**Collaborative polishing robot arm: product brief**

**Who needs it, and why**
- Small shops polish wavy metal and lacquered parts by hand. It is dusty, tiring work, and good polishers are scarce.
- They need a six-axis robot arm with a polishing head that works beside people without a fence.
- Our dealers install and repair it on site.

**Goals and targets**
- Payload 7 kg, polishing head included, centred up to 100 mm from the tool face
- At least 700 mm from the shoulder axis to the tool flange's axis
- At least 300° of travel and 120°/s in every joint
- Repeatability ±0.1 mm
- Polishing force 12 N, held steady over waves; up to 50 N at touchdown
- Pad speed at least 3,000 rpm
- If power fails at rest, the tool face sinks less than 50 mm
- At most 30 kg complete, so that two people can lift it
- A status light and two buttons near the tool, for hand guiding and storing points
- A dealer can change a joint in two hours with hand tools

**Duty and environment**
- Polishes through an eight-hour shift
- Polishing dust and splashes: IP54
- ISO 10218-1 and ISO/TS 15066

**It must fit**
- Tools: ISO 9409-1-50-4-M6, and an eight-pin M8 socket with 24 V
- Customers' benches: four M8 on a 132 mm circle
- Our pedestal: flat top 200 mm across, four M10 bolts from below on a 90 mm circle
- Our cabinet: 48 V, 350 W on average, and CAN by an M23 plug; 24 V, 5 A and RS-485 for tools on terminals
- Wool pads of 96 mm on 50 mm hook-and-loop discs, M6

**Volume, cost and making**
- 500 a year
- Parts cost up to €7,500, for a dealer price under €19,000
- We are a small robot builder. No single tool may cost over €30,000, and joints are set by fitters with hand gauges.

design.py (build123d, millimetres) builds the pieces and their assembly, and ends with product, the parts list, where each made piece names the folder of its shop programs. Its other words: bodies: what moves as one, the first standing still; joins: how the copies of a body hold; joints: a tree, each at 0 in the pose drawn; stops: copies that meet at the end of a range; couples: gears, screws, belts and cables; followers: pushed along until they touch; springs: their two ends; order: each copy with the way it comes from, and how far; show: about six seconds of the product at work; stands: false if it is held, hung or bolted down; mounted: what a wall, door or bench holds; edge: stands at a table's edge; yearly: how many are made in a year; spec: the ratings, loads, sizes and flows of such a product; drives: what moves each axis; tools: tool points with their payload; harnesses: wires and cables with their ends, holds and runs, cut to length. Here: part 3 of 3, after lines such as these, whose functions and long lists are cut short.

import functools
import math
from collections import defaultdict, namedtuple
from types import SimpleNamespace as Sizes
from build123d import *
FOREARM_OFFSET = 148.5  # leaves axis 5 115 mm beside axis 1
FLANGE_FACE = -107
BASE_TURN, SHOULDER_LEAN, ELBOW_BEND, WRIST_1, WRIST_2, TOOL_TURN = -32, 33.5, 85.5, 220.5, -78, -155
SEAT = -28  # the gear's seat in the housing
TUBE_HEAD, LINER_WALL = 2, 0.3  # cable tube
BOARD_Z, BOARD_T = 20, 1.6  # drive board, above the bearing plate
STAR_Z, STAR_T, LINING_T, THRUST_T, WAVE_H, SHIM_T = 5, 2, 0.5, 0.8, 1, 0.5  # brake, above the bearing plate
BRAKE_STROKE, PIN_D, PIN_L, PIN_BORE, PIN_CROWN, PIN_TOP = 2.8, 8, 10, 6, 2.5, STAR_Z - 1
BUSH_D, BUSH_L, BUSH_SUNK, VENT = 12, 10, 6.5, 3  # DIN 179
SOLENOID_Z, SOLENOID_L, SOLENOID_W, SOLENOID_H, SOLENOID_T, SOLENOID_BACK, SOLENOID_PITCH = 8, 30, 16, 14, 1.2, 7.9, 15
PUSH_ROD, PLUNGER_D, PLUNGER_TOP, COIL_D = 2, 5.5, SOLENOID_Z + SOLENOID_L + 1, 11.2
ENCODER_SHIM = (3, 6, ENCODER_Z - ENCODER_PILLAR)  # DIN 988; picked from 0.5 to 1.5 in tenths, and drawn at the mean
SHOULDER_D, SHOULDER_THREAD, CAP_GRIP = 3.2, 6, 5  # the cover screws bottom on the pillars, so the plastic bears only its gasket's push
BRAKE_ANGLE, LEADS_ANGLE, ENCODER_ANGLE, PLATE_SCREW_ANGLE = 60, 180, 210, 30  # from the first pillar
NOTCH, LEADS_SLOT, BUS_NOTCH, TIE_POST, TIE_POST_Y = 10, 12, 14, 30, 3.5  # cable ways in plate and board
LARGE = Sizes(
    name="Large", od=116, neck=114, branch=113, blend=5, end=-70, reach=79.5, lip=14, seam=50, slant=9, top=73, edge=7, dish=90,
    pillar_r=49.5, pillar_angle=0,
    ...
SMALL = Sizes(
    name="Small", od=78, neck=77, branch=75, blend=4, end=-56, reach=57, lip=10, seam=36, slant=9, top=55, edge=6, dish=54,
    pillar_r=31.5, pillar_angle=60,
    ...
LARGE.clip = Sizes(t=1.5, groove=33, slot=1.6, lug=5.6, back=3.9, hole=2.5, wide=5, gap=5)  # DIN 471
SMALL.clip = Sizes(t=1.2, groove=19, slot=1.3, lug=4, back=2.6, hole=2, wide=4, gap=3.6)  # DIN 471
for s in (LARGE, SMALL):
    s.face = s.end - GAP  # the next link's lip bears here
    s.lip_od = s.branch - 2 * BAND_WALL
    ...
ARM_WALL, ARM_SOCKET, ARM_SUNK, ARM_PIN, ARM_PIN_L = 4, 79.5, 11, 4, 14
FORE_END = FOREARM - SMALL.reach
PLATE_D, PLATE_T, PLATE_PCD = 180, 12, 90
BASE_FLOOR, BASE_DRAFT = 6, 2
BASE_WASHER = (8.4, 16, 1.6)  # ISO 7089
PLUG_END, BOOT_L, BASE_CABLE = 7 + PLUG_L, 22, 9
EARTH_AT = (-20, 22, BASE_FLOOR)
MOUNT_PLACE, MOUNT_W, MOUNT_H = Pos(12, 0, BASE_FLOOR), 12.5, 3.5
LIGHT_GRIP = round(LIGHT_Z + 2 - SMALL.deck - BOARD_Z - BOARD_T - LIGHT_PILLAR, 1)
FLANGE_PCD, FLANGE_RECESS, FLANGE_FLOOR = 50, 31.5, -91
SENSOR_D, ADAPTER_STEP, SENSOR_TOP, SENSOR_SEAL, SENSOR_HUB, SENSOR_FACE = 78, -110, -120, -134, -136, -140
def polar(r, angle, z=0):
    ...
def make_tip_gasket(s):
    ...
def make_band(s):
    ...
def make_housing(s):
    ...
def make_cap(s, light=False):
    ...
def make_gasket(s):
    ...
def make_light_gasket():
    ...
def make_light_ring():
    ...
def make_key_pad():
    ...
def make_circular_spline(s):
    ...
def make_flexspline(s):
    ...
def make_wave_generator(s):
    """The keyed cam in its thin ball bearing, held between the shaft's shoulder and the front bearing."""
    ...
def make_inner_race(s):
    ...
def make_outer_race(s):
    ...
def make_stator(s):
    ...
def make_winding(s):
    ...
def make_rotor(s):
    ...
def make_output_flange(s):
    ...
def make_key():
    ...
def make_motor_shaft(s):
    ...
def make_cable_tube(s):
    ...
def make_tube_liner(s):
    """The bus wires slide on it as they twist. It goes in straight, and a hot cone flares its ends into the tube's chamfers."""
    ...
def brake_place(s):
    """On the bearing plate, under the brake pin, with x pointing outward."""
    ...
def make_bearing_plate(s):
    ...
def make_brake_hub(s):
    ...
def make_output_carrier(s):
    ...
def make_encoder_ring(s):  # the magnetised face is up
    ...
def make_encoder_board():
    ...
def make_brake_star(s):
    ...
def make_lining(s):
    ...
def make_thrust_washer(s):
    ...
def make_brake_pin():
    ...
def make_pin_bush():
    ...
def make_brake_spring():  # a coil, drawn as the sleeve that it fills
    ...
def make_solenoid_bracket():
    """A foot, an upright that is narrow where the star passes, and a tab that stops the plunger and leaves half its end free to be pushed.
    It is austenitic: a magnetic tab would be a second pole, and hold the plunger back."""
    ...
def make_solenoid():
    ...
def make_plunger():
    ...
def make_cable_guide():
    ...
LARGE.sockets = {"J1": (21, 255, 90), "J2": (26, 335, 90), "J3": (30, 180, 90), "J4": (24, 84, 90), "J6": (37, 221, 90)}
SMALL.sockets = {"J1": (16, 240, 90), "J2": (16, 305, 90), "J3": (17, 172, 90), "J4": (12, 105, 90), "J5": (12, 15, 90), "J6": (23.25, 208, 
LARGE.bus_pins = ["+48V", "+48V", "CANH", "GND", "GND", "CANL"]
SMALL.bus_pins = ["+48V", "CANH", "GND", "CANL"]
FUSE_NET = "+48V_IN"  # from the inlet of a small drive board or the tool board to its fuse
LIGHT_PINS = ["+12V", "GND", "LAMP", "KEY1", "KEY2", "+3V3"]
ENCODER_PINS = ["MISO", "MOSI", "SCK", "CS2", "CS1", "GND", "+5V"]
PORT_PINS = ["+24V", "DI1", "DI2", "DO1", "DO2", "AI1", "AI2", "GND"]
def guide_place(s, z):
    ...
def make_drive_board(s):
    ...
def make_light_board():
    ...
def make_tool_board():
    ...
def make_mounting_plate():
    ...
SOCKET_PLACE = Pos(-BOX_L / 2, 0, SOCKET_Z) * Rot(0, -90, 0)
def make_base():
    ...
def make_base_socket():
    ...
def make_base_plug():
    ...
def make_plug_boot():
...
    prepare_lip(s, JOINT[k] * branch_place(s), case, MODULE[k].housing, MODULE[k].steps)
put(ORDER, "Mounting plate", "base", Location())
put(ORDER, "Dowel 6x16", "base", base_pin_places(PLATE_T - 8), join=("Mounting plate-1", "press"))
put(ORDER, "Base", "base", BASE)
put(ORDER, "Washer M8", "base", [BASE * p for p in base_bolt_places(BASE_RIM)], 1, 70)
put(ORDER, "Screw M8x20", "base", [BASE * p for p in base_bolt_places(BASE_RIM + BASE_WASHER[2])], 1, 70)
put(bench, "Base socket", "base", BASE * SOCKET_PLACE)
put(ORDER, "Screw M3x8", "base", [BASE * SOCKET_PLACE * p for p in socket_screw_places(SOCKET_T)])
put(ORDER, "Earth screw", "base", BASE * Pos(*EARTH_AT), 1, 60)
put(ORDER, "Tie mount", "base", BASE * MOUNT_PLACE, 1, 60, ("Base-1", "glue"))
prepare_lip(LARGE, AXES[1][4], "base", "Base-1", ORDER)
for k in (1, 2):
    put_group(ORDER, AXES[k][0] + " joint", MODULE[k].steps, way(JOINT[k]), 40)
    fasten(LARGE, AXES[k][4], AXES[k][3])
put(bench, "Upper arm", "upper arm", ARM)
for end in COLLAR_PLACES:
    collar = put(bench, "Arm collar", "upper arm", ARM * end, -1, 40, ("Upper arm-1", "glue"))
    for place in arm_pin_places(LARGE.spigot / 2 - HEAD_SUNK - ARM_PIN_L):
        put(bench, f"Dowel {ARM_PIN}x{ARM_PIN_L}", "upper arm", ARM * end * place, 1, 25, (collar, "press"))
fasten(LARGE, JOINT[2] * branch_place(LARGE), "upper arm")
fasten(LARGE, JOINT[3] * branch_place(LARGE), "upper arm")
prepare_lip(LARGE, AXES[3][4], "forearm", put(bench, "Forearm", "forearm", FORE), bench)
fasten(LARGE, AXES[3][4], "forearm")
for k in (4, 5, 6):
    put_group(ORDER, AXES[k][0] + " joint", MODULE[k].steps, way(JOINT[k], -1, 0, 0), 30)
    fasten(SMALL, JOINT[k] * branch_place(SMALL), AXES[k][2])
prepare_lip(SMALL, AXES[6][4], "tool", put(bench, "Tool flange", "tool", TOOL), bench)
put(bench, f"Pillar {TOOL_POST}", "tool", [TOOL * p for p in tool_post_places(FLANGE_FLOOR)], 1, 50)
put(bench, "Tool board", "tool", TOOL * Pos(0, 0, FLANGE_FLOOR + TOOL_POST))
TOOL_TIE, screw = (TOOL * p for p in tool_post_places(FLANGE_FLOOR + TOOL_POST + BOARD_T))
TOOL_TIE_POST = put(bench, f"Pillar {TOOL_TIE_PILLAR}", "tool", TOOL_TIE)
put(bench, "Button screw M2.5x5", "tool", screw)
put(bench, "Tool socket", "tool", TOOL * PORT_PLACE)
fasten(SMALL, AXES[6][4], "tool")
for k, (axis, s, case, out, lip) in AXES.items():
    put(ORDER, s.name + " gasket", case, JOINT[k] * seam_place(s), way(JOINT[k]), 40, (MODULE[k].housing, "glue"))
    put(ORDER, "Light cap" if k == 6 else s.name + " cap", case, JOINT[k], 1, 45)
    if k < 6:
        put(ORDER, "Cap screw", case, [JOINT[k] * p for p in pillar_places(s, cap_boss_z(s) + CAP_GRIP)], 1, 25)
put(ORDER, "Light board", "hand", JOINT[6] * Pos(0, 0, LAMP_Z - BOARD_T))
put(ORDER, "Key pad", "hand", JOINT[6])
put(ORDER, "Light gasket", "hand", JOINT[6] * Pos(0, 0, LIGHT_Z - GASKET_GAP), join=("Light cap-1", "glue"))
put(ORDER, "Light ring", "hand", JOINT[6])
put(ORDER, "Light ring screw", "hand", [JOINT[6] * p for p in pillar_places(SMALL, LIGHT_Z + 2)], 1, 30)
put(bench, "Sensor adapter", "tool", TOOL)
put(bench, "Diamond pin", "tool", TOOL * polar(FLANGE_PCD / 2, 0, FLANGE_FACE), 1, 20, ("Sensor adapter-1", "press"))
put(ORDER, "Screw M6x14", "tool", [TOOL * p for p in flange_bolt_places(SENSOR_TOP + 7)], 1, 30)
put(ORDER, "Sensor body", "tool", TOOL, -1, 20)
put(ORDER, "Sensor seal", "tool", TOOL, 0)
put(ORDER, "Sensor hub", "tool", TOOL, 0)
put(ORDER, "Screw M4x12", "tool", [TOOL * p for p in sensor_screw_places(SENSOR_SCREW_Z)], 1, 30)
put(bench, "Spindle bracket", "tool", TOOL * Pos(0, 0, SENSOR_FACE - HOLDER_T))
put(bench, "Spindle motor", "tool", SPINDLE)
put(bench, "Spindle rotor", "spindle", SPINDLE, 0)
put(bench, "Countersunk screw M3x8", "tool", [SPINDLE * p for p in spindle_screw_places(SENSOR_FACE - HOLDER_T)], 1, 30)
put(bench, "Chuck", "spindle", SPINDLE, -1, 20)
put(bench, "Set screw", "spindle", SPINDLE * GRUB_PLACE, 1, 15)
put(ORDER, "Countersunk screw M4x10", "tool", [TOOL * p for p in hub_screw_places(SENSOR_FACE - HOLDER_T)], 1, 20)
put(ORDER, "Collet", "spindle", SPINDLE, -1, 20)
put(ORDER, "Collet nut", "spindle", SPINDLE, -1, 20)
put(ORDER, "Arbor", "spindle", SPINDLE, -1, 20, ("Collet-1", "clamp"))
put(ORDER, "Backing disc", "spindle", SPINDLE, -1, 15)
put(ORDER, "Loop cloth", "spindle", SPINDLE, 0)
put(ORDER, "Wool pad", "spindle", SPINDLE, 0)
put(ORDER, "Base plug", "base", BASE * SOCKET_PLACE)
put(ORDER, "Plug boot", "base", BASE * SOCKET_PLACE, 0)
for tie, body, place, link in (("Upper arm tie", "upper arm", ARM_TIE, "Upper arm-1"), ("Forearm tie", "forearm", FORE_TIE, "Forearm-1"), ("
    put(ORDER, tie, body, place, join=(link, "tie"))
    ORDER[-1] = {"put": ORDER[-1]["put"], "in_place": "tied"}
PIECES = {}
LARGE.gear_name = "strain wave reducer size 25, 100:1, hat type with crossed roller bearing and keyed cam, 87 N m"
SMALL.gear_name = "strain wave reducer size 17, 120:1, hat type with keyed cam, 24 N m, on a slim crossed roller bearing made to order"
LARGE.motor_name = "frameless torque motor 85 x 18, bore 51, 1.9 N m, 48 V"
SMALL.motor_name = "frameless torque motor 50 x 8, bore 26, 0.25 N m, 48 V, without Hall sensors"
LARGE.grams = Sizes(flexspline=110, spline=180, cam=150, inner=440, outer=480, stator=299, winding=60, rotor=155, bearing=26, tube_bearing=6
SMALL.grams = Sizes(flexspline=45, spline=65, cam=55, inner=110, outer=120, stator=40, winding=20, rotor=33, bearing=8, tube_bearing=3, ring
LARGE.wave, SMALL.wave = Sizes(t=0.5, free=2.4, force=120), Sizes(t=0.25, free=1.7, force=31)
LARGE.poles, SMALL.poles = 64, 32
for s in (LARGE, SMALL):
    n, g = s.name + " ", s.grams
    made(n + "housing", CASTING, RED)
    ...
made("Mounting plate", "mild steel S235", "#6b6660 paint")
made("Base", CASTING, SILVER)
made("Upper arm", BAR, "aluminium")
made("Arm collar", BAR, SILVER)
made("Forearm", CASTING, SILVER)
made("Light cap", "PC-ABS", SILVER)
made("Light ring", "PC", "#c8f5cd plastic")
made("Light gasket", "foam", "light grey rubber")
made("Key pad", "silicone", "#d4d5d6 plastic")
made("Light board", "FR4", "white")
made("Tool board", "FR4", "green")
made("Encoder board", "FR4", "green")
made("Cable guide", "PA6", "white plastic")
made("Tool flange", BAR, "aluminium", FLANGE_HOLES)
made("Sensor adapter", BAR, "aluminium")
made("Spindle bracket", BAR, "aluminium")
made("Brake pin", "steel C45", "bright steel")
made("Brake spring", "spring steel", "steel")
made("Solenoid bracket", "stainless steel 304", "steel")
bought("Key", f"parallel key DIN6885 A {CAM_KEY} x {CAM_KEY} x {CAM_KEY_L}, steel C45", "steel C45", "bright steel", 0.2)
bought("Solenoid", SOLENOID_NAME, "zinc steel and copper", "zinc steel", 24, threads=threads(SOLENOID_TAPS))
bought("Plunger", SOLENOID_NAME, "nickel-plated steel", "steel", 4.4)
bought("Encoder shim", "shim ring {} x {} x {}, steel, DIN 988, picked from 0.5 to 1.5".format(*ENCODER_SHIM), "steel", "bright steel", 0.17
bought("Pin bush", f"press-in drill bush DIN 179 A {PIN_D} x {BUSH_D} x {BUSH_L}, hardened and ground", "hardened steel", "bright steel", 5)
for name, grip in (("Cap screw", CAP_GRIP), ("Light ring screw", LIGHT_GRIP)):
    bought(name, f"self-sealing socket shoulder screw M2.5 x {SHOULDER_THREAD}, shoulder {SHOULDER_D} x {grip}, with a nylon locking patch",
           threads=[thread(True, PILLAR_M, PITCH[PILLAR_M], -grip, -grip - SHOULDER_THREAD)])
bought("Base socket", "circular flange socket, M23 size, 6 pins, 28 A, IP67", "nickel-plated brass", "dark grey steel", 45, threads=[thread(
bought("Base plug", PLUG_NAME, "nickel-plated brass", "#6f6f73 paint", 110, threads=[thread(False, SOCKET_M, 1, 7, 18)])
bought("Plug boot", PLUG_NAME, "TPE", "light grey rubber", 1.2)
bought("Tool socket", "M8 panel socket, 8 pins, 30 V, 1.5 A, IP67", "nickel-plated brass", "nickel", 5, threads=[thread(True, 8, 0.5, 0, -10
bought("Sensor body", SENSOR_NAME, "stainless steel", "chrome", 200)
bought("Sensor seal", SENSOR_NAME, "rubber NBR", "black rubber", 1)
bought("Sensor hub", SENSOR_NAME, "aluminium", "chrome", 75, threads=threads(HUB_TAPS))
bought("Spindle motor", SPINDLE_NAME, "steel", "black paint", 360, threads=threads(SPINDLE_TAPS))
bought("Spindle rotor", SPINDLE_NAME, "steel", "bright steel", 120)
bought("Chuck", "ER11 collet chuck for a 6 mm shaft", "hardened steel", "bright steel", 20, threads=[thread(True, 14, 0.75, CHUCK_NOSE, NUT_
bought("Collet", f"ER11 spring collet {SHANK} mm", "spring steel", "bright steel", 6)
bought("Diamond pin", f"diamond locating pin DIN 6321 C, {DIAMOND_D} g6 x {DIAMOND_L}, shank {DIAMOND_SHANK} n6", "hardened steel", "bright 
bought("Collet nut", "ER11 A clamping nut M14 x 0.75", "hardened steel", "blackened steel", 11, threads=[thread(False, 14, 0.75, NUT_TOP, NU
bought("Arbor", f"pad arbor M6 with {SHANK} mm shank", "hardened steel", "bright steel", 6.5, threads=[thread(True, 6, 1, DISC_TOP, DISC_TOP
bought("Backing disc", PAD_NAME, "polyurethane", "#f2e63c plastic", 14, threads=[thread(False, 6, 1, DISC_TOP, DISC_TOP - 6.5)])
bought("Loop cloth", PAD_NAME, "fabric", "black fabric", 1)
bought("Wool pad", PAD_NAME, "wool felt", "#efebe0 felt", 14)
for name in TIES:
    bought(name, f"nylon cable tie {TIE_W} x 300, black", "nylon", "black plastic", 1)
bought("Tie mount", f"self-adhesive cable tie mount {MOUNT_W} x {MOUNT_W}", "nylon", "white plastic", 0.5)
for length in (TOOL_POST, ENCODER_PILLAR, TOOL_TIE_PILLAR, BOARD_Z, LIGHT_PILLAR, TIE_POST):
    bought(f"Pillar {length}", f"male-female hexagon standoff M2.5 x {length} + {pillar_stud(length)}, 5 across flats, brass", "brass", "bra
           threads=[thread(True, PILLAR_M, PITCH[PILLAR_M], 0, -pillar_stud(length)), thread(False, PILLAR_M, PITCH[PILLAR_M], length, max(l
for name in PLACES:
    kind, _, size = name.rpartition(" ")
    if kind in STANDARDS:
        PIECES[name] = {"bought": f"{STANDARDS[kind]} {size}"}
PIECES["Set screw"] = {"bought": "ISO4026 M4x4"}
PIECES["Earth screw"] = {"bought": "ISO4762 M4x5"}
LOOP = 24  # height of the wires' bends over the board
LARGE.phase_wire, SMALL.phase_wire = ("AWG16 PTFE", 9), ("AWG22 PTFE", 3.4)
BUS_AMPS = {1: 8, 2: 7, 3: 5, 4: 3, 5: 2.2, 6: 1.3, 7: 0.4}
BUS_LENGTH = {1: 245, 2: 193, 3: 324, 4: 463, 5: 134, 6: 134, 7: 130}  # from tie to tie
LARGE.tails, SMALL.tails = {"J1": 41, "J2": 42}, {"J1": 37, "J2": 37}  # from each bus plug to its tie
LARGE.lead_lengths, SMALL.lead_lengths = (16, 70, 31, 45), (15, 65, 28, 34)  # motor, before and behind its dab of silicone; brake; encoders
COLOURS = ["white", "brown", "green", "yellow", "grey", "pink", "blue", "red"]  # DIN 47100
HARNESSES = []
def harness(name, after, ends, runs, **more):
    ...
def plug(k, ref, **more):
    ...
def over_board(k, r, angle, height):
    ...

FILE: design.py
def bus_end(k, ref):
    """A bus plug, whose housing goes on after threading; the tie that takes twist and pull off it; and the ways from plug to tie and on out of the joint."""
    s, j, at = AXES[k][1], MODULE[k], JOINT[k]
    alike = {"keyed": "each reaches only its own socket from its tie"} if s is LARGE else {}  # a small board's two sockets are of different series
    (r, angle, _), end = s.sockets[ref], Sizes(plug=plug(k, ref, fitted_in_place=True, **alike), tail=s.tails[ref])
    if ref == "J1":  # down the cable tube
        end.tie = {"tie": j.guide, "at": point(at * guide_place(s, s.deck + BOARD_Z + BOARD_T), 1.5, 0, 5), "along": way(at)}
        end.loop = over_board(k, r / 2, s.pillar_angle + angle, LOOP)
        end.way = [point(at, 0, 0, SEAT), point(at, 0, 0, s.tube_z - TUBE_HEAD)]
    else:  # through the board's notch, leaning away from the brake star, into the branch
        notch = at * polar(s.bus_r, s.bus_angle, s.deck)
        end.tie = {"tie": j.post, "at": point(notch, 0, TIE_POST_Y - 4.8, TIE_POST - 5), "along": way(notch * Rot(0, -15, 0))}
        end.loop = over_board(k, (r + s.bus_r) / 2, s.bus_angle, LOOP)
        end.way = [point(at * polar(s.od / 2, s.bus_angle / 2, s.deck + 5))]
    return end


def bus_run(k, a, b, between=()):
    """The long runs in the two links are laid up twisted. From one joint straight into the next the wires lie loose and side by side, so that they twist alike both ways."""
    middle = ["tie a", BUS_LENGTH[k], *a.way, *between, *b.way[::-1], "tie b"]
    twisted = lambda via: {"via": via, "cover": "twisted"}
    return [twisted(["a", a.tail, a.loop, "tie a"]), twisted(middle) if k in (3, 4) else middle, twisted(["tie b", b.tail, b.loop, "b"])]


def bus_wires(k, first, second):
    """first, second: the nets of each end's pins. Power goes by two wires between the large joints."""
    pins = lambda nets, net, n: [p + 1 for p, name in enumerate(nets) if name == net][-n]
    count, size = (2, "AWG20") if k <= 3 else (1, {4: "AWG20", 5: "AWG22"}.get(k, "AWG24"))
    power = [(net, n, f"{size} PTFE flex {colour}", BUS_AMPS[k] / count) for net, colour in (("+48V", "red"), ("GND", "black")) for n in range(count)]
    return [[net + f">{FUSE_NET}" * (net == "+48V" and k > 3), f"a.{pins(first, net, n)}", f"b.{pins(second, net, n)}", wire, amps]
            for net, n, wire, amps in [*power, ("CANH", 0, "AWG26 PTFE flex yellow", 0.05), ("CANL", 0, "AWG26 PTFE flex green", 0.05)]]


for k, (axis, s, case, out, lip) in AXES.items():
    j, angle, pin_at = MODULE[k], s.pillar_angle + LEADS_ANGLE, JOINT[k] * brake_place(s)
    leads, (size, amps) = JOINT[k] * Rot(0, 0, angle), s.phase_wire
    harness(f"Motor leads {k}", j.stator,
            {"a": {"on": j.winding, "by": "lead", "at": point(leads, s.motor / 2 - 4, 0, s.stack_z + s.stack + s.coil), "out": way(leads * Rot(0, 30, 0)), "row": way(leads, 0, 1, 0), "pitch": 2},
             "b": plug(k, "J3", after=j.board)},
            [["a", s.lead_lengths[0], "dab", s.lead_lengths[1], over_board(k, s.pillar_r, angle, 0),
              over_board(k, (s.pillar_r + s.sockets["J3"][0]) / 2, angle, LOOP), "b"]],
            holds={"dab": {"by": "glue", "on": j.plate, "at": point(leads, s.pillar_r - 2, LEADS_SLOT / 2 - 2.5, s.deck - 1), "along": way(leads * Rot(0, 15, 0)), "after": f"@{axis} rotor"}},  # keeps them off the brake star
            wires=[[phase, f"a.{n}", f"b.{n}", f"{size} {colour}", amps] for n, phase, colour in ((1, "U", "red"), (2, "V", "white"), (3, "W", "black"))])
    harness(f"Brake leads {k}", j.board,
            {"a": {"on": j.solenoid, "by": "lead", "at": point(pin_at, -COIL_D / 2, 0, SOLENOID_Z + SOLENOID_L - 5), "out": way(pin_at * Rot(0, -70, 0)), "row": way(pin_at, 0, 1, 0), "pitch": 1.2},
             "b": plug(k, "J4")},
            [["a", s.lead_lengths[2], over_board(k, s.sockets["J4"][0] - 1, s.pillar_angle + s.sockets["J4"][1] - 15, 18), "b"]],
            wires=[["+12V", "a.1", "b.1", "AWG26 PTFE red", 0.42], ["BRAKE", "a.2", "b.2", "AWG26 PTFE blue", 0.42]])
    angle = s.pillar_angle + ENCODER_ANGLE
    harness(f"Encoder lead {k}", j.board, {"a": {"board": j.encoder, "ref": "J1", "after": j.encoder}, "b": plug(k, "J6")},
            [["a", s.lead_lengths[3], over_board(k, s.pillar_r, angle, 0), over_board(k, (s.pillar_r + s.sockets["J6"][0]) / 2, angle, 13), "b"]],
            wires=[[net, f"a.{n + 1}", f"b.{n + 1}", f"AWG30 PTFE {COLOURS[n]}", 0.13 if net in ("+5V", "GND") else 0.01] for n, net in enumerate(ENCODER_PINS)])

# The socket's leads end in a plug and a ring that pass its bore, so nothing is soldered in the base
INLET, INLET_PINS, PAIR = BASE * SOCKET_PLACE, ["+48V", "GND", "CANH", "CANL"], {"on": "Base-1", "by": "Micro-Fit 2x3", "at": point(BASE, -22, 0, BASE_FLOOR + 6), "row": [0, 1, 0]}
harness("Inlet", "@inlet",
        {"a": {"on": "Base socket-1", "by": "solder", "at": point(INLET, 0, 0, -12), "out": way(INLET, 0, 0, -1), "row": way(INLET, 0, 1, 0), "pitch": 3, "after": "Base socket-1"},
         "b": {**PAIR, "out": [-1, 0, 0], "mates": "Bus 1.a"}},
        [["a", 42, "b"]], wires=bus_wires(1, INLET_PINS, LARGE.bus_pins))

harness("Earth lead", "Earth screw-1",
        {"a": {"on": "Base socket-1", "by": "solder", "at": point(INLET, -5, 0, -12), "out": way(INLET, 0, 0, -1), "after": "Base socket-1"},
         "b": {"on": "Earth screw-1", "by": "ring M4", "at": point(BASE, *EARTH_AT), "out": way(Rot(0, 0, 215), 1, 0, 0)}},
        [["a", 50, "b"]], wires=[["PE", "a.1", "b.1", "AWG16 PTFE green-yellow"]])
BASE_END = Sizes(plug={**PAIR, "out": [1, 0, 0], "mates": "Inlet.b", "after": "Tie mount-1"}, tail=27, loop=point(BASE, 0, 0, BASE_FLOOR + 6),
                 tie={"tie": "Tie mount-1", "at": point(BASE * MOUNT_PLACE, 0, 0, MOUNT_H + 2), "along": [1, 0, 0], "after": "Tie mount-1"},
                 way=[point(BASE, 32, -14, 13), point(BASE, 16, -28, 16), point(BASE, 2, -12, 24)])
TOOL_END = Sizes(plug={"board": "Tool board-1", "ref": "J1", "after": "Tool socket-1"}, tail=30, loop=point(TOOL, 8, 8, FLANGE_FLOOR + 21),
                 tie={"tie": TOOL_TIE_POST, "at": point(TOOL_TIE, -4.2, 0, 8), "along": way(TOOL * Rot(0, 45, 0)), "after": "Tool socket-1"}, way=[point(TOOL, -9, 9, FLANGE_FLOOR + 13)])
for k, first, second in ((1, None, "J1"), (2, "J2", "J1"), (3, "J2", "J2"), (4, "J1", "J2"), (5, "J1", "J2"), (6, "J1", "J2"), (7, "J1", None)):
    a, b = bus_end(k - 1, first) if first else BASE_END, bus_end(k, second) if second else TOOL_END
    between = [point(FORE, x, 0, z) for x, z in ((18, -120), (70, -145), (FORE_END - 20, -FOREARM_OFFSET - 5))] * (k == 4)
    harness(f"Bus {k}", f"@{AXES[k][0]} joint" if second else "@tool flange set", {"a": a.plug, "b": b.plug}, bus_run(k, a, b, between),
            holds={"tie a": a.tie, "tie b": b.tie}, wires=bus_wires(k, AXES[max(k - 1, 1)][1].bus_pins, AXES[min(k, 6)][1].bus_pins))
harness("Tool port", "Tool socket-1",
        {"a": {"on": "Tool socket-1", "by": "lead", "at": point(TOOL * PORT_PLACE, 0, 0, -10), "out": way(TOOL * PORT_PLACE, 0, 0, -1), "row": way(TOOL * PORT_PLACE, 0, 1, 0), "pitch": 0.8},
         "b": {"board": "Tool board-1", "ref": "J2", "fitted_in_place": True}},
        [["a", 18, "b"]], wires=[[net, f"a.{n + 1}", f"b.{n + 1}", f"AWG28 PTFE {COLOURS[n]}", 0.5 if net in ("+24V", "GND") else 0.1] for n, net in enumerate(PORT_PINS)])
harness("Light ring", "Small gasket-3", {"a": plug(6, "J5"), "b": {"board": "Light board-1", "ref": "J1"}},
        [["a", 60, over_board(6, 16, 45, 17), over_board(6, 24, 70, 20), over_board(6, 15, 95, 16), "b"]],
        wires=[[net, f"a.{n + 1}", f"b.{n + 1}", f"AWG28 PTFE {COLOURS[n]}", 0.05] for n, net in enumerate(LIGHT_PINS)])

# ---- The head's leads. They go from spindle and sensor to the wrist tie, and on together to the forearm tie, the upper arm tie and down beside the pedestal.
# Service loops let them follow every axis over its whole range: one in each lead, which winds round the hand with axis 6,
# and one that hangs behind the hand for axes 4 and 5. These three are longer than the polishing strokes alone ask
SPINDLE_LOOP, SENSOR_LOOP, WRIST_LOOP, ELBOW_LOOP, TAIL = 410, 410, 840, 500, 920
# The loops' ways, from the hand's origin
SPINDLE_WAY = [(-25, -50, -42), (15, -45, -45), (45, -15, -60), (80, 30, -70), (105, 35, -60), (95, 0, -52), (58, -36, -30)]
SENSOR_WAY = [(100, 25, -122), (150, 55, -90), (135, 25, -58), (85, -30, -48)]
WRIST_WAY = [(50, 5, 46), (48, 36, 25), (46, 44, -10), (55, 44, -80), (85, 66, -105), (90, 76, -65), (72, 70, -10), (72, 72, 30)]
# The ways along the arm, from the middle of the plate
FOREARM_WAY = [[-235, -414, 352], [-214, -317, 375]]
ELBOW_WAY = [[-118, -200, 464], [-46, -148, 516], [24, -116, 510], [64, -114, 440], [74, -148, 368]]
# The tail hangs free beside the pedestal. Its slack for the first two axes is gathered in one bight, and it is cut short of the cabinet
BIGHT = [(260, -55), (278, -125), (255, -190), (190, -210), (125, -170), (100, -90), (94, 0)]  # x and z of the slack under the plate's level
*TAIL_WAY, TAIL_END = [[166, -32, 186], [220, -8, 64], *([x, -10, z] for x, z in BIGHT)]
# A small tie through the wrist tie holds both leads along the band, and they are taped together above it
LASH_ANGLE, TAPE_L = 85, 20  # it sits at the band's side, where the leads leave toward the head without a kink
LASH = WRIST_TIE * polar(0, LASH_ANGLE, TIE_W / 2) * lead_seat(SMALL.branch + 2 * TIE_T) * Rot(90, 0, 0)
EXIT_Y, EXIT_TURN, EXIT_LEAN = 12, 60, 25  # where and how the spindle's wires leave its end cover
SPINDLE_EXIT = SPINDLE * Pos(0, EXIT_Y, SPINDLE_TOP - 1) * Rot(0, 0, EXIT_TURN) * Rot(0, EXIT_LEAN, 0)
SPINDLE_PINS, SENSOR_PINS, SENSOR_CABLE = ["SPINDLE-", "SPINDLE+"], ["SENSOR-", "SENSOR+", "A", "B"], 3.8


def from_hand(places):
    return [point(JOINT[6], *place) for place in places]


def under_tie(name):
    place, link = TIES[name]
    return {"by": name + "-1", "at": point(place * lead_seat(link)), "along": way(place)}


harness("Head leads", "Plug boot-1",
        {"spindle": {"on": "Spindle motor-1", "by": "lead", "at": point(SPINDLE_EXIT), "out": way(SPINDLE_EXIT), "row": way(SPINDLE_EXIT, 0, 1, 0), "pitch": 2},
         "sensor": {"on": "Sensor body-1", "by": "lead", "at": point(TOOL * GLAND_PLACE), "out": way(TOOL * GLAND_PLACE)},
         "cabinet": {"by": "open", "at": TAIL_END, "out": [0, 0, -1]}},
        [{"via": ["spindle", SPINDLE_LOOP, *from_hand(SPINDLE_WAY), "wrist"], "cover": "sleeve"},
         ["sensor", SENSOR_LOOP, *from_hand(SENSOR_WAY), "wrist"],
         {"via": ["wrist", TAPE_L, "tape"], "cover": "tape"},
         ["tape", WRIST_LOOP, *from_hand(WRIST_WAY), *FOREARM_WAY, "forearm", ELBOW_LOOP, *ELBOW_WAY, "upper arm", TAIL, *TAIL_WAY, "cabinet"]],
        holds={"wrist": {"tie": "Wrist tie-1", "at": point(LASH), "along": way(LASH), "after": "Wrist tie-1"}, "tape": {"at": point(LASH, 0, 0, TAPE_L), "along": way(LASH)},
               "forearm": under_tie("Forearm tie"), "upper arm": under_tie("Upper arm tie")},
        wires=[[net, f"spindle.{n}", f"cabinet.{n + len(SENSOR_PINS)}", "AWG18 PTFE flex black", 4.2] for n, net in enumerate(SPINDLE_PINS, 1)],
        cables=[{"kind": "4x0.08 screened grey robot cable", "d": SENSOR_CABLE, "from": "sensor", "to": "cabinet",
                 "cores": [[net, str(n), str(n), COLOURS[n - 1], 0.05] for n, net in enumerate(SENSOR_PINS, 1)]}])
harness("Base cable", "Plug boot-1",
        {"a": {"on": "Base socket-1", "drawn": "Base plug-1", "by": "M23 6", "at": point(INLET, 0, 0, PLUG_END + BOOT_L), "out": way(INLET)},
         "b": {"by": "open", "at": [-227, 0, 4], "out": [0.5, 0, 0.9]}}, [["a", 49, "b"]],  # it falls in a bend that its screen bears
        cables=[{"kind": "5x1.5 screened grey cable", "d": BASE_CABLE, "from": "a", "to": "b",  # three cores of 1.5 and a twisted pair of 0.25, cut short of the cabinet
                 "cores": [["+48V", "1", "1", "red", 8], ["GND", "2", "2", "black", 8], ["CANH", "3", "3", "yellow 0.25 mm2", 0.05], ["CANL", "4", "4", "green 0.25 mm2", 0.05],
                           ["PE", "5", "5", "green-yellow", 0]]}])


def copies(name, piece):
    return [place * piece for place in PLACES[name]]


if __name__ == "__main__":
    assembly = Compound(children=[
        *copies("Mounting plate", make_mounting_plate()),  # Mounting plate
        *copies("Base", make_base()),  # Base
        *copies("Base socket", make_base_socket()),  # Base socket
        *copies("Base plug", make_base_plug()),  # Base plug
        *copies("Plug boot", make_plug_boot()),  # Plug boot
        *copies("Upper arm", make_upper_arm()),  # Upper arm
        *copies("Arm collar", make_arm_collar()),  # Arm collar
        *copies("Forearm", make_forearm()),  # Forearm
        *copies("Large housing", make_housing(LARGE)),  # Large housing
        *copies("Large cap", make_cap(LARGE)),  # Large cap
        *copies("Large gasket", make_gasket(LARGE)),  # Large gasket
        *copies("Large tip gasket", make_tip_gasket(LARGE)),  # Large tip gasket
        *copies("Large band", make_band(LARGE)),  # Large band
        *copies("Large output flange", make_output_flange(LARGE)),  # Large output flange
        *copies("Large flexspline", make_flexspline(LARGE)),  # Large flexspline
        *copies("Large circular spline", make_circular_spline(LARGE)),  # Large circular spline
        *copies("Large wave generator", make_wave_generator(LARGE)),  # Large wave generator
        *copies("Large stator", make_stator(LARGE)),  # Large stator
        *copies("Large winding", make_winding(LARGE)),  # Large winding
        *copies("Large rotor", make_rotor(LARGE)),  # Large rotor
        *copies("Large motor shaft", make_motor_shaft(LARGE)),  # Large motor shaft
        *copies("Large cable tube", make_cable_tube(LARGE)),  # Large cable tube
        *copies("Large tube liner", make_tube_liner(LARGE)),  # Large tube liner
        *copies("Large bearing plate", make_bearing_plate(LARGE)),  # Large bearing plate
        *copies("Large brake hub", make_brake_hub(LARGE)),  # Large brake hub
        *copies("Large brake star", make_brake_star(LARGE)),  # Large brake star
        *copies("Large drive board", make_drive_board(LARGE)),  # Large drive board
        *copies("Large crossed roller inner ring", make_inner_race(LARGE)),  # Large crossed roller inner ring
        *copies("Large crossed roller outer ring", make_outer_race(LARGE)),  # Large crossed roller outer ring
        *copies("Large lining", make_lining(LARGE)),  # Large lining
        *copies("Large thrust washer", make_thrust_washer(LARGE)),  # Large thrust washer
        *copies("Large output encoder carrier", make_output_carrier(LARGE)),  # Large output encoder carrier
        *copies("Large encoder ring", make_encoder_ring(LARGE)),  # Large encoder ring
        *copies("Large bearing inner ring", make_inner_ring(*LARGE.bearing)),  # Large bearing inner ring
        *copies("Large bearing outer ring", make_outer_ring(*LARGE.bearing)),  # Large bearing outer ring
        *copies("Large tube bearing inner ring", make_inner_ring(*LARGE.tube_bearing)),  # Large tube bearing inner ring
        *copies("Large tube bearing outer ring", make_outer_ring(*LARGE.tube_bearing)),  # Large tube bearing outer ring
        *copies("Large shaft seal", make_lip_seal(*LARGE.shaft_seal)),  # Large shaft seal
        *copies("Large output seal", make_output_seal(*LARGE.seal)),  # Large output seal
        *copies("Large preload spring", make_wave_spring(LARGE.bearing[1] - 4.6, LARGE.bearing[1] - 0.8)),  # Large preload spring
        *copies("Large friction spring", make_wave_spring(LARGE.star_seat, LARGE.clutch)),  # Large friction spring
        *copies("Large shim", make_washer(LARGE.star_seat, LARGE.clutch, SHIM_T)),  # Large shim
        *copies("Large circlip", make_circlip(LARGE.clip)),  # Large circlip
        *copies("Small housing", make_housing(SMALL)),  # Small housing
        *copies("Small cap", make_cap(SMALL)),  # Small cap
        *copies("Small gasket", make_gasket(SMALL)),  # Small gasket
        *copies("Small tip gasket", make_tip_gasket(SMALL)),  # Small tip gasket
        *copies("Small band", make_band(SMALL)),  # Small band
        *copies("Small output flange", make_output_flange(SMALL)),  # Small output flange
        *copies("Small flexspline", make_flexspline(SMALL)),  # Small flexspline
        *copies("Small circular spline", make_circular_spline(SMALL)),  # Small circular spline
        *copies("Small wave generator", make_wave_generator(SMALL)),  # Small wave generator
        *copies("Small stator", make_stator(SMALL)),  # Small stator
        *copies("Small winding", make_winding(SMALL)),  # Small winding
        *copies("Small rotor", make_rotor(SMALL)),  # Small rotor
        *copies("Small motor shaft", make_motor_shaft(SMALL)),  # Small motor shaft
        *copies("Small cable tube", make_cable_tube(SMALL)),  # Small cable tube
        *copies("Small tube liner", make_tube_liner(SMALL)),  # Small tube liner
        *copies("Small bearing plate", make_bearing_plate(SMALL)),  # Small bearing plate
        *copies("Small brake hub", make_brake_hub(SMALL)),  # Small brake hub
        *copies("Small brake star", make_brake_star(SMALL)),  # Small brake star
        *copies("Small drive board", make_drive_board(SMALL)),  # Small drive board
        *copies("Small crossed roller inner ring", make_inner_race(SMALL)),  # Small crossed roller inner ring
        *copies("Small crossed roller outer ring", make_outer_race(SMALL)),  # Small crossed roller outer ring
        *copies("Small lining", make_lining(SMALL)),  # Small lining
        *copies("Small thrust washer", make_thrust_washer(SMALL)),  # Small thrust washer
        *copies("Small output encoder carrier", make_output_carrier(SMALL)),  # Small output encoder carrier
        *copies("Small encoder ring", make_encoder_ring(SMALL)),  # Small encoder ring
        *copies("Small bearing inner ring", make_inner_ring(*SMALL.bearing)),  # Small bearing inner ring
        *copies("Small bearing outer ring", make_outer_ring(*SMALL.bearing)),  # Small bearing outer ring
        *copies("Small tube bearing inner ring", make_inner_ring(*SMALL.tube_bearing)),  # Small tube bearing inner ring
        *copies("Small tube bearing outer ring", make_outer_ring(*SMALL.tube_bearing)),  # Small tube bearing outer ring
        *copies("Small shaft seal", make_lip_seal(*SMALL.shaft_seal)),  # Small shaft seal
        *copies("Small output seal", make_output_seal(*SMALL.seal)),  # Small output seal
        *copies("Small preload spring", make_wave_spring(SMALL.bearing[1] - 4.6, SMALL.bearing[1] - 0.8)),  # Small preload spring
        *copies("Small friction spring", make_wave_spring(SMALL.star_seat, SMALL.clutch)),  # Small friction spring
        *copies("Small shim", make_washer(SMALL.star_seat, SMALL.clutch, SHIM_T)),  # Small shim
        *copies("Small circlip", make_circlip(SMALL.clip)),  # Small circlip
        *copies("Light cap", make_cap(SMALL, light=True)),  # Light cap
        *copies("Encoder board", make_encoder_board()),  # Encoder board
        *copies("Encoder shim", make_washer(*ENCODER_SHIM)),  # Encoder shim
        *copies("Cable guide", make_cable_guide()),  # Cable guide
        *copies("Pin bush", make_pin_bush()),  # Pin bush
        *copies("Brake pin", make_brake_pin()),  # Brake pin
        *copies("Brake spring", make_brake_spring()),  # Brake spring
        *copies("Solenoid", make_solenoid()),  # Solenoid
        *copies("Plunger", make_plunger()),  # Plunger
        *copies("Solenoid bracket", make_solenoid_bracket()),  # Solenoid bracket
        *copies("Light board", make_light_board()),  # Light board
        *copies("Key pad", make_key_pad()),  # Key pad
        *copies("Light ring", make_light_ring()),  # Light ring
        *copies("Tool flange", make_tool_flange()),  # Tool flange
        *copies("Tool board", make_tool_board()),  # Tool board
        *copies("Tool socket", make_tool_socket()),  # Tool socket
        *copies("Sensor adapter", make_sensor_adapter()),  # Sensor adapter
        *copies("Sensor body", make_sensor_body()),  # Sensor body
        *copies("Sensor seal", make_sensor_seal()),  # Sensor seal
        *copies("Sensor hub", make_sensor_hub()),  # Sensor hub
        *copies("Spindle bracket", make_spindle_bracket()),  # Spindle bracket
        *copies("Spindle motor", make_spindle_motor()),  # Spindle motor
        *copies("Spindle rotor", make_spindle_rotor()),  # Spindle rotor
        *copies("Chuck", make_chuck()),  # Chuck
        *copies("Collet", make_collet()),  # Collet
        *copies("Collet nut", make_collet_nut()),  # Collet nut
        *copies("Arbor", make_arbor()),  # Arbor
        *copies("Backing disc", make_backing_disc()),  # Backing disc
        *copies("Loop cloth", make_loop_cloth()),  # Loop cloth
        *copies("Wool pad", make_wool_pad()),  # Wool pad
        *copies("Upper arm tie", make_tie(TIES["Upper arm tie"][1], (-55, 120))),  # Upper arm tie
        *copies("Forearm tie", make_tie(TIES["Forearm tie"][1], (-70,))),  # Forearm tie
        *copies("Wrist tie", make_tie(TIES["Wrist tie"][1], (20, 150), leads=False)),  # Wrist tie
        *copies("Pillar 5", make_pillar(5)),  # Pillar 5
        *copies("Pillar 11", make_pillar(11)),  # Pillar 11
        *copies("Pillar 12", make_pillar(12)),  # Pillar 12
        *copies("Pillar 20", make_pillar(20)),  # Pillar 20
        *copies("Pillar 25", make_pillar(25)),  # Pillar 25
        *copies("Pillar 30", make_pillar(30)),  # Pillar 30
        *copies("Tie mount", make_tie_mount()),  # Tie mount
        *copies("Light gasket", make_light_gasket()),  # Light gasket
        *copies("Key", make_key()),  # Key
        *copies("Washer M8", make_washer(*BASE_WASHER)),  # Washer M8
        *copies("Cap screw", make_shoulder_screw(CAP_GRIP)),  # Cap screw
        *copies("Light ring screw", make_shoulder_screw(LIGHT_GRIP)),  # Light ring screw
        *copies("Button screw M3x8", make_screw("ISO7380", 3, 8)),  # Button screw M3x8
        *copies("Countersunk screw M3x10", make_screw("ISO10642", 3, 10)),  # Countersunk screw M3x10
        *copies("Countersunk screw M3x8", make_screw("ISO10642", 3, 8)),  # Countersunk screw M3x8
        *copies("Countersunk screw M4x10", make_screw("ISO10642", 4, 10)),  # Countersunk screw M4x10
        *copies("Countersunk screw M4x12", make_screw("ISO10642", 4, 12)),  # Countersunk screw M4x12
        *copies("Dowel 3x8", make_dowel(3, 8)),  # Dowel 3x8
        *copies("Dowel 4x14", make_dowel(ARM_PIN, ARM_PIN_L)),  # Dowel 4x14
        *copies("Diamond pin", make_diamond_pin()),  # Diamond pin
        *copies("Dowel 6x16", make_dowel(6, 16)),  # Dowel 6x16
        *copies("Earth screw", make_screw("ISO4762", 4, 5)),  # Earth screw
        *copies("Button screw M2.5x5", make_screw("ISO7380", 2.5, 5)),  # Button screw M2.5x5
        *copies("Button screw M3x3", make_screw("ISO7380", 3, 3)),  # Button screw M3x3
        *copies("Set screw M2x3", make_screw("ISO4026", 2, 3)),  # Set screw M2x3
        *copies("Screw M3x16", make_screw("ISO4762", 3, 16)),  # Screw M3x16
        *copies("Screw M3x20", make_screw("ISO4762", 3, 20)),  # Screw M3x20
        *copies("Screw M3x8", make_screw("ISO4762", 3, 8)),  # Screw M3x8

        *copies("Screw M4x12", make_screw("ISO4762", 4, 12)),  # Screw M4x12
        *copies("Screw M4x25", make_screw("ISO4762", 4, 25)),  # Screw M4x25
        *copies("Screw M4x35", make_screw("ISO4762", 4, 35)),  # Screw M4x35
        *copies("Screw M6x14", make_screw("ISO4762", 6, 14)),  # Screw M6x14
        *copies("Screw M8x20", make_screw("ISO4762", 8, 20)),  # Screw M8x20
        *copies("Set screw", make_screw("ISO4026", 4, 4)),  # Set screw
    ])

# There are no hard stops: the controller keeps the ranges, and keeps the folded arm off itself.
TRAVEL = {1: (-270, 270, BASE_TURN), 2: (-85, 265, 90 + SHOULDER_LEAN), 3: (-175, 175, ELBOW_BEND),
          4: (-85, 265, WRIST_1 - 90), 5: (-270, 270, WRIST_2), 6: (-270, 270, TOOL_TURN + 180)}
# The gears are the largest that the housings take: rated 87 and 24 N m at 2000 rpm, for a mean load of 140 and 39 and a peak of 204 and 54.
# The motors give 153 and 21 N m through them all day, and each joint is rated at the lesser of gear and motor.
# With 7 kg at 100 mm from the flange's face and at full reach, the shoulder holds 117 N m, wrist 1 holds 18 and wrist 2 holds 15.
LARGE.torque, SMALL.torque = (87, 204), (21, 54)
LARGE.speed, SMALL.speed = 140, 180
joints, couples, followers, drives, stops, springs = [], [], [], [], [], []
for k, (axis, s, case, out, lip) in AXES.items():
    j, at, (low, high, now) = MODULE[k], JOINT[k], TRAVEL[k]
    motor, clutch, brake, pin, pin_at = f"{axis} motor", f"{axis} clutch", f"{axis} brake", f"{axis} pin", JOINT[k] * brake_place(s)
    joints += [{"name": axis, "type": "hinge", "on": LINKS[k - 1], "moves": LINKS[k], "at": point(at), "axis": way(at), "range": [low - now, high - now]},
               {"name": motor, "type": "hinge", "on": case, "moves": motor, "at": point(at), "axis": way(at)},
               {"name": clutch, "type": "hinge", "on": motor, "moves": clutch, "at": point(at), "axis": way(at), "holds_by": [j.lining, j.star]},
               *({"name": name, "type": "slide", "on": case, "moves": name, "at": point(pin_at), "axis": way(at), "range": [0, BRAKE_STROKE]} for name in (brake, pin))]
    followers.append({"joint": pin, "between": [j.pin, j.plunger], "toward": 1})
    couples.append({"follows": motor, "drive": axis, "ratio": (s.ratio + 1) * (-1 if case == LINKS[k] else 1), "between": [j.cam, j.spline], "unit": True})
    drives += [{"joint": axis, "by": [j.stator, j.rotor], "rated": s.torque[0], "peak": s.torque[1], "speed": s.speed, "brake": True},
               {"joint": brake, "by": [j.solenoid, j.plunger], "rated": 1.45, "peak": 8, "speed": 100}]  # seated, at its regulated 0.18 A and on the full 12 V
    stops += [{"joint": brake, "at": 0, "between": [j.plunger, j.solenoid]}, {"joint": brake, "at": BRAKE_STROKE, "between": [j.plunger, j.bracket]}]
    springs.append({"copy": j.spring, "from": [case, point(pin_at, 0, 0, -BUSH_SUNK)], "to": [pin, point(pin_at, 0, 0, PIN_TOP - PIN_CROWN)]})
joints.append({"name": "spindle", "type": "hinge", "on": "tool", "moves": "spindle", "at": point(SPINDLE, 0, 0, SENSOR_FACE), "axis": way(SPINDLE)})
drives.append({"joint": "spindle", "by": ["Spindle motor-1", "Spindle rotor-1"], "rated": 0.2, "peak": 0.6, "speed": 24000})


def stroke(seconds, *angles):
    return {"move": dict(zip([*(a[0] for a in AXES.values()), "spindle"], angles)), "seconds": seconds}


product = {
    "name": "Collaborative polishing robot arm",
    "yearly": 500,
    "pieces": PIECES,
    "bodies": dict(BODIES),
    "joins": JOINS,
    "joints": joints,
    "couples": couples,
    "followers": followers,
    "drives": drives,
    "stops": stops,
    "springs": springs,
    "harnesses": HARNESSES,
    "tools": [{"on": "Tool flange-1", "at": point(TOOL, 0, 0, FLANGE_FACE), "payload_kg": 7}],  # the polishing head is part of it
    "order": ORDER,
    "show": [stroke(1.3, 22, 0, 0, -8, -14, 20, 1080), stroke(1.2, 45, 2, -1, -10, -24, 45, 2160), stroke(0.8, 45, 12, -18, -17, -22, 45, 2880),
             stroke(1.6, 0, 11, -18, -10, 0, 0, 4320), stroke(0.8, 0, -14, -4, 12, 20, -10, 5040), stroke(0.8, 0, 0, 0, 0, 0, 0, 5760)],
    "stands": False,
    "mounted": ["Mounting plate-1"],
    "edge": [1, 0, PLATE_D / 2],  # it stands on a pedestal
    "spec": {"grams": 25500,
             "volts": 48, "watts": 350, "ip": 54,
             "mates": [["Tool flange-1", "PCD 50"], ["Base-1", "PCD 132"]],
             "loads": [{"on": "Chuck-1", "newtons": 50, "way": way(SPINDLE), "at": point(SPINDLE, 0, 0, CHUCK_NOSE)}]},  # touching down; the force sensor holds the pad to 12 N while it polishes, which the spindle's 0.2 N m bears
}
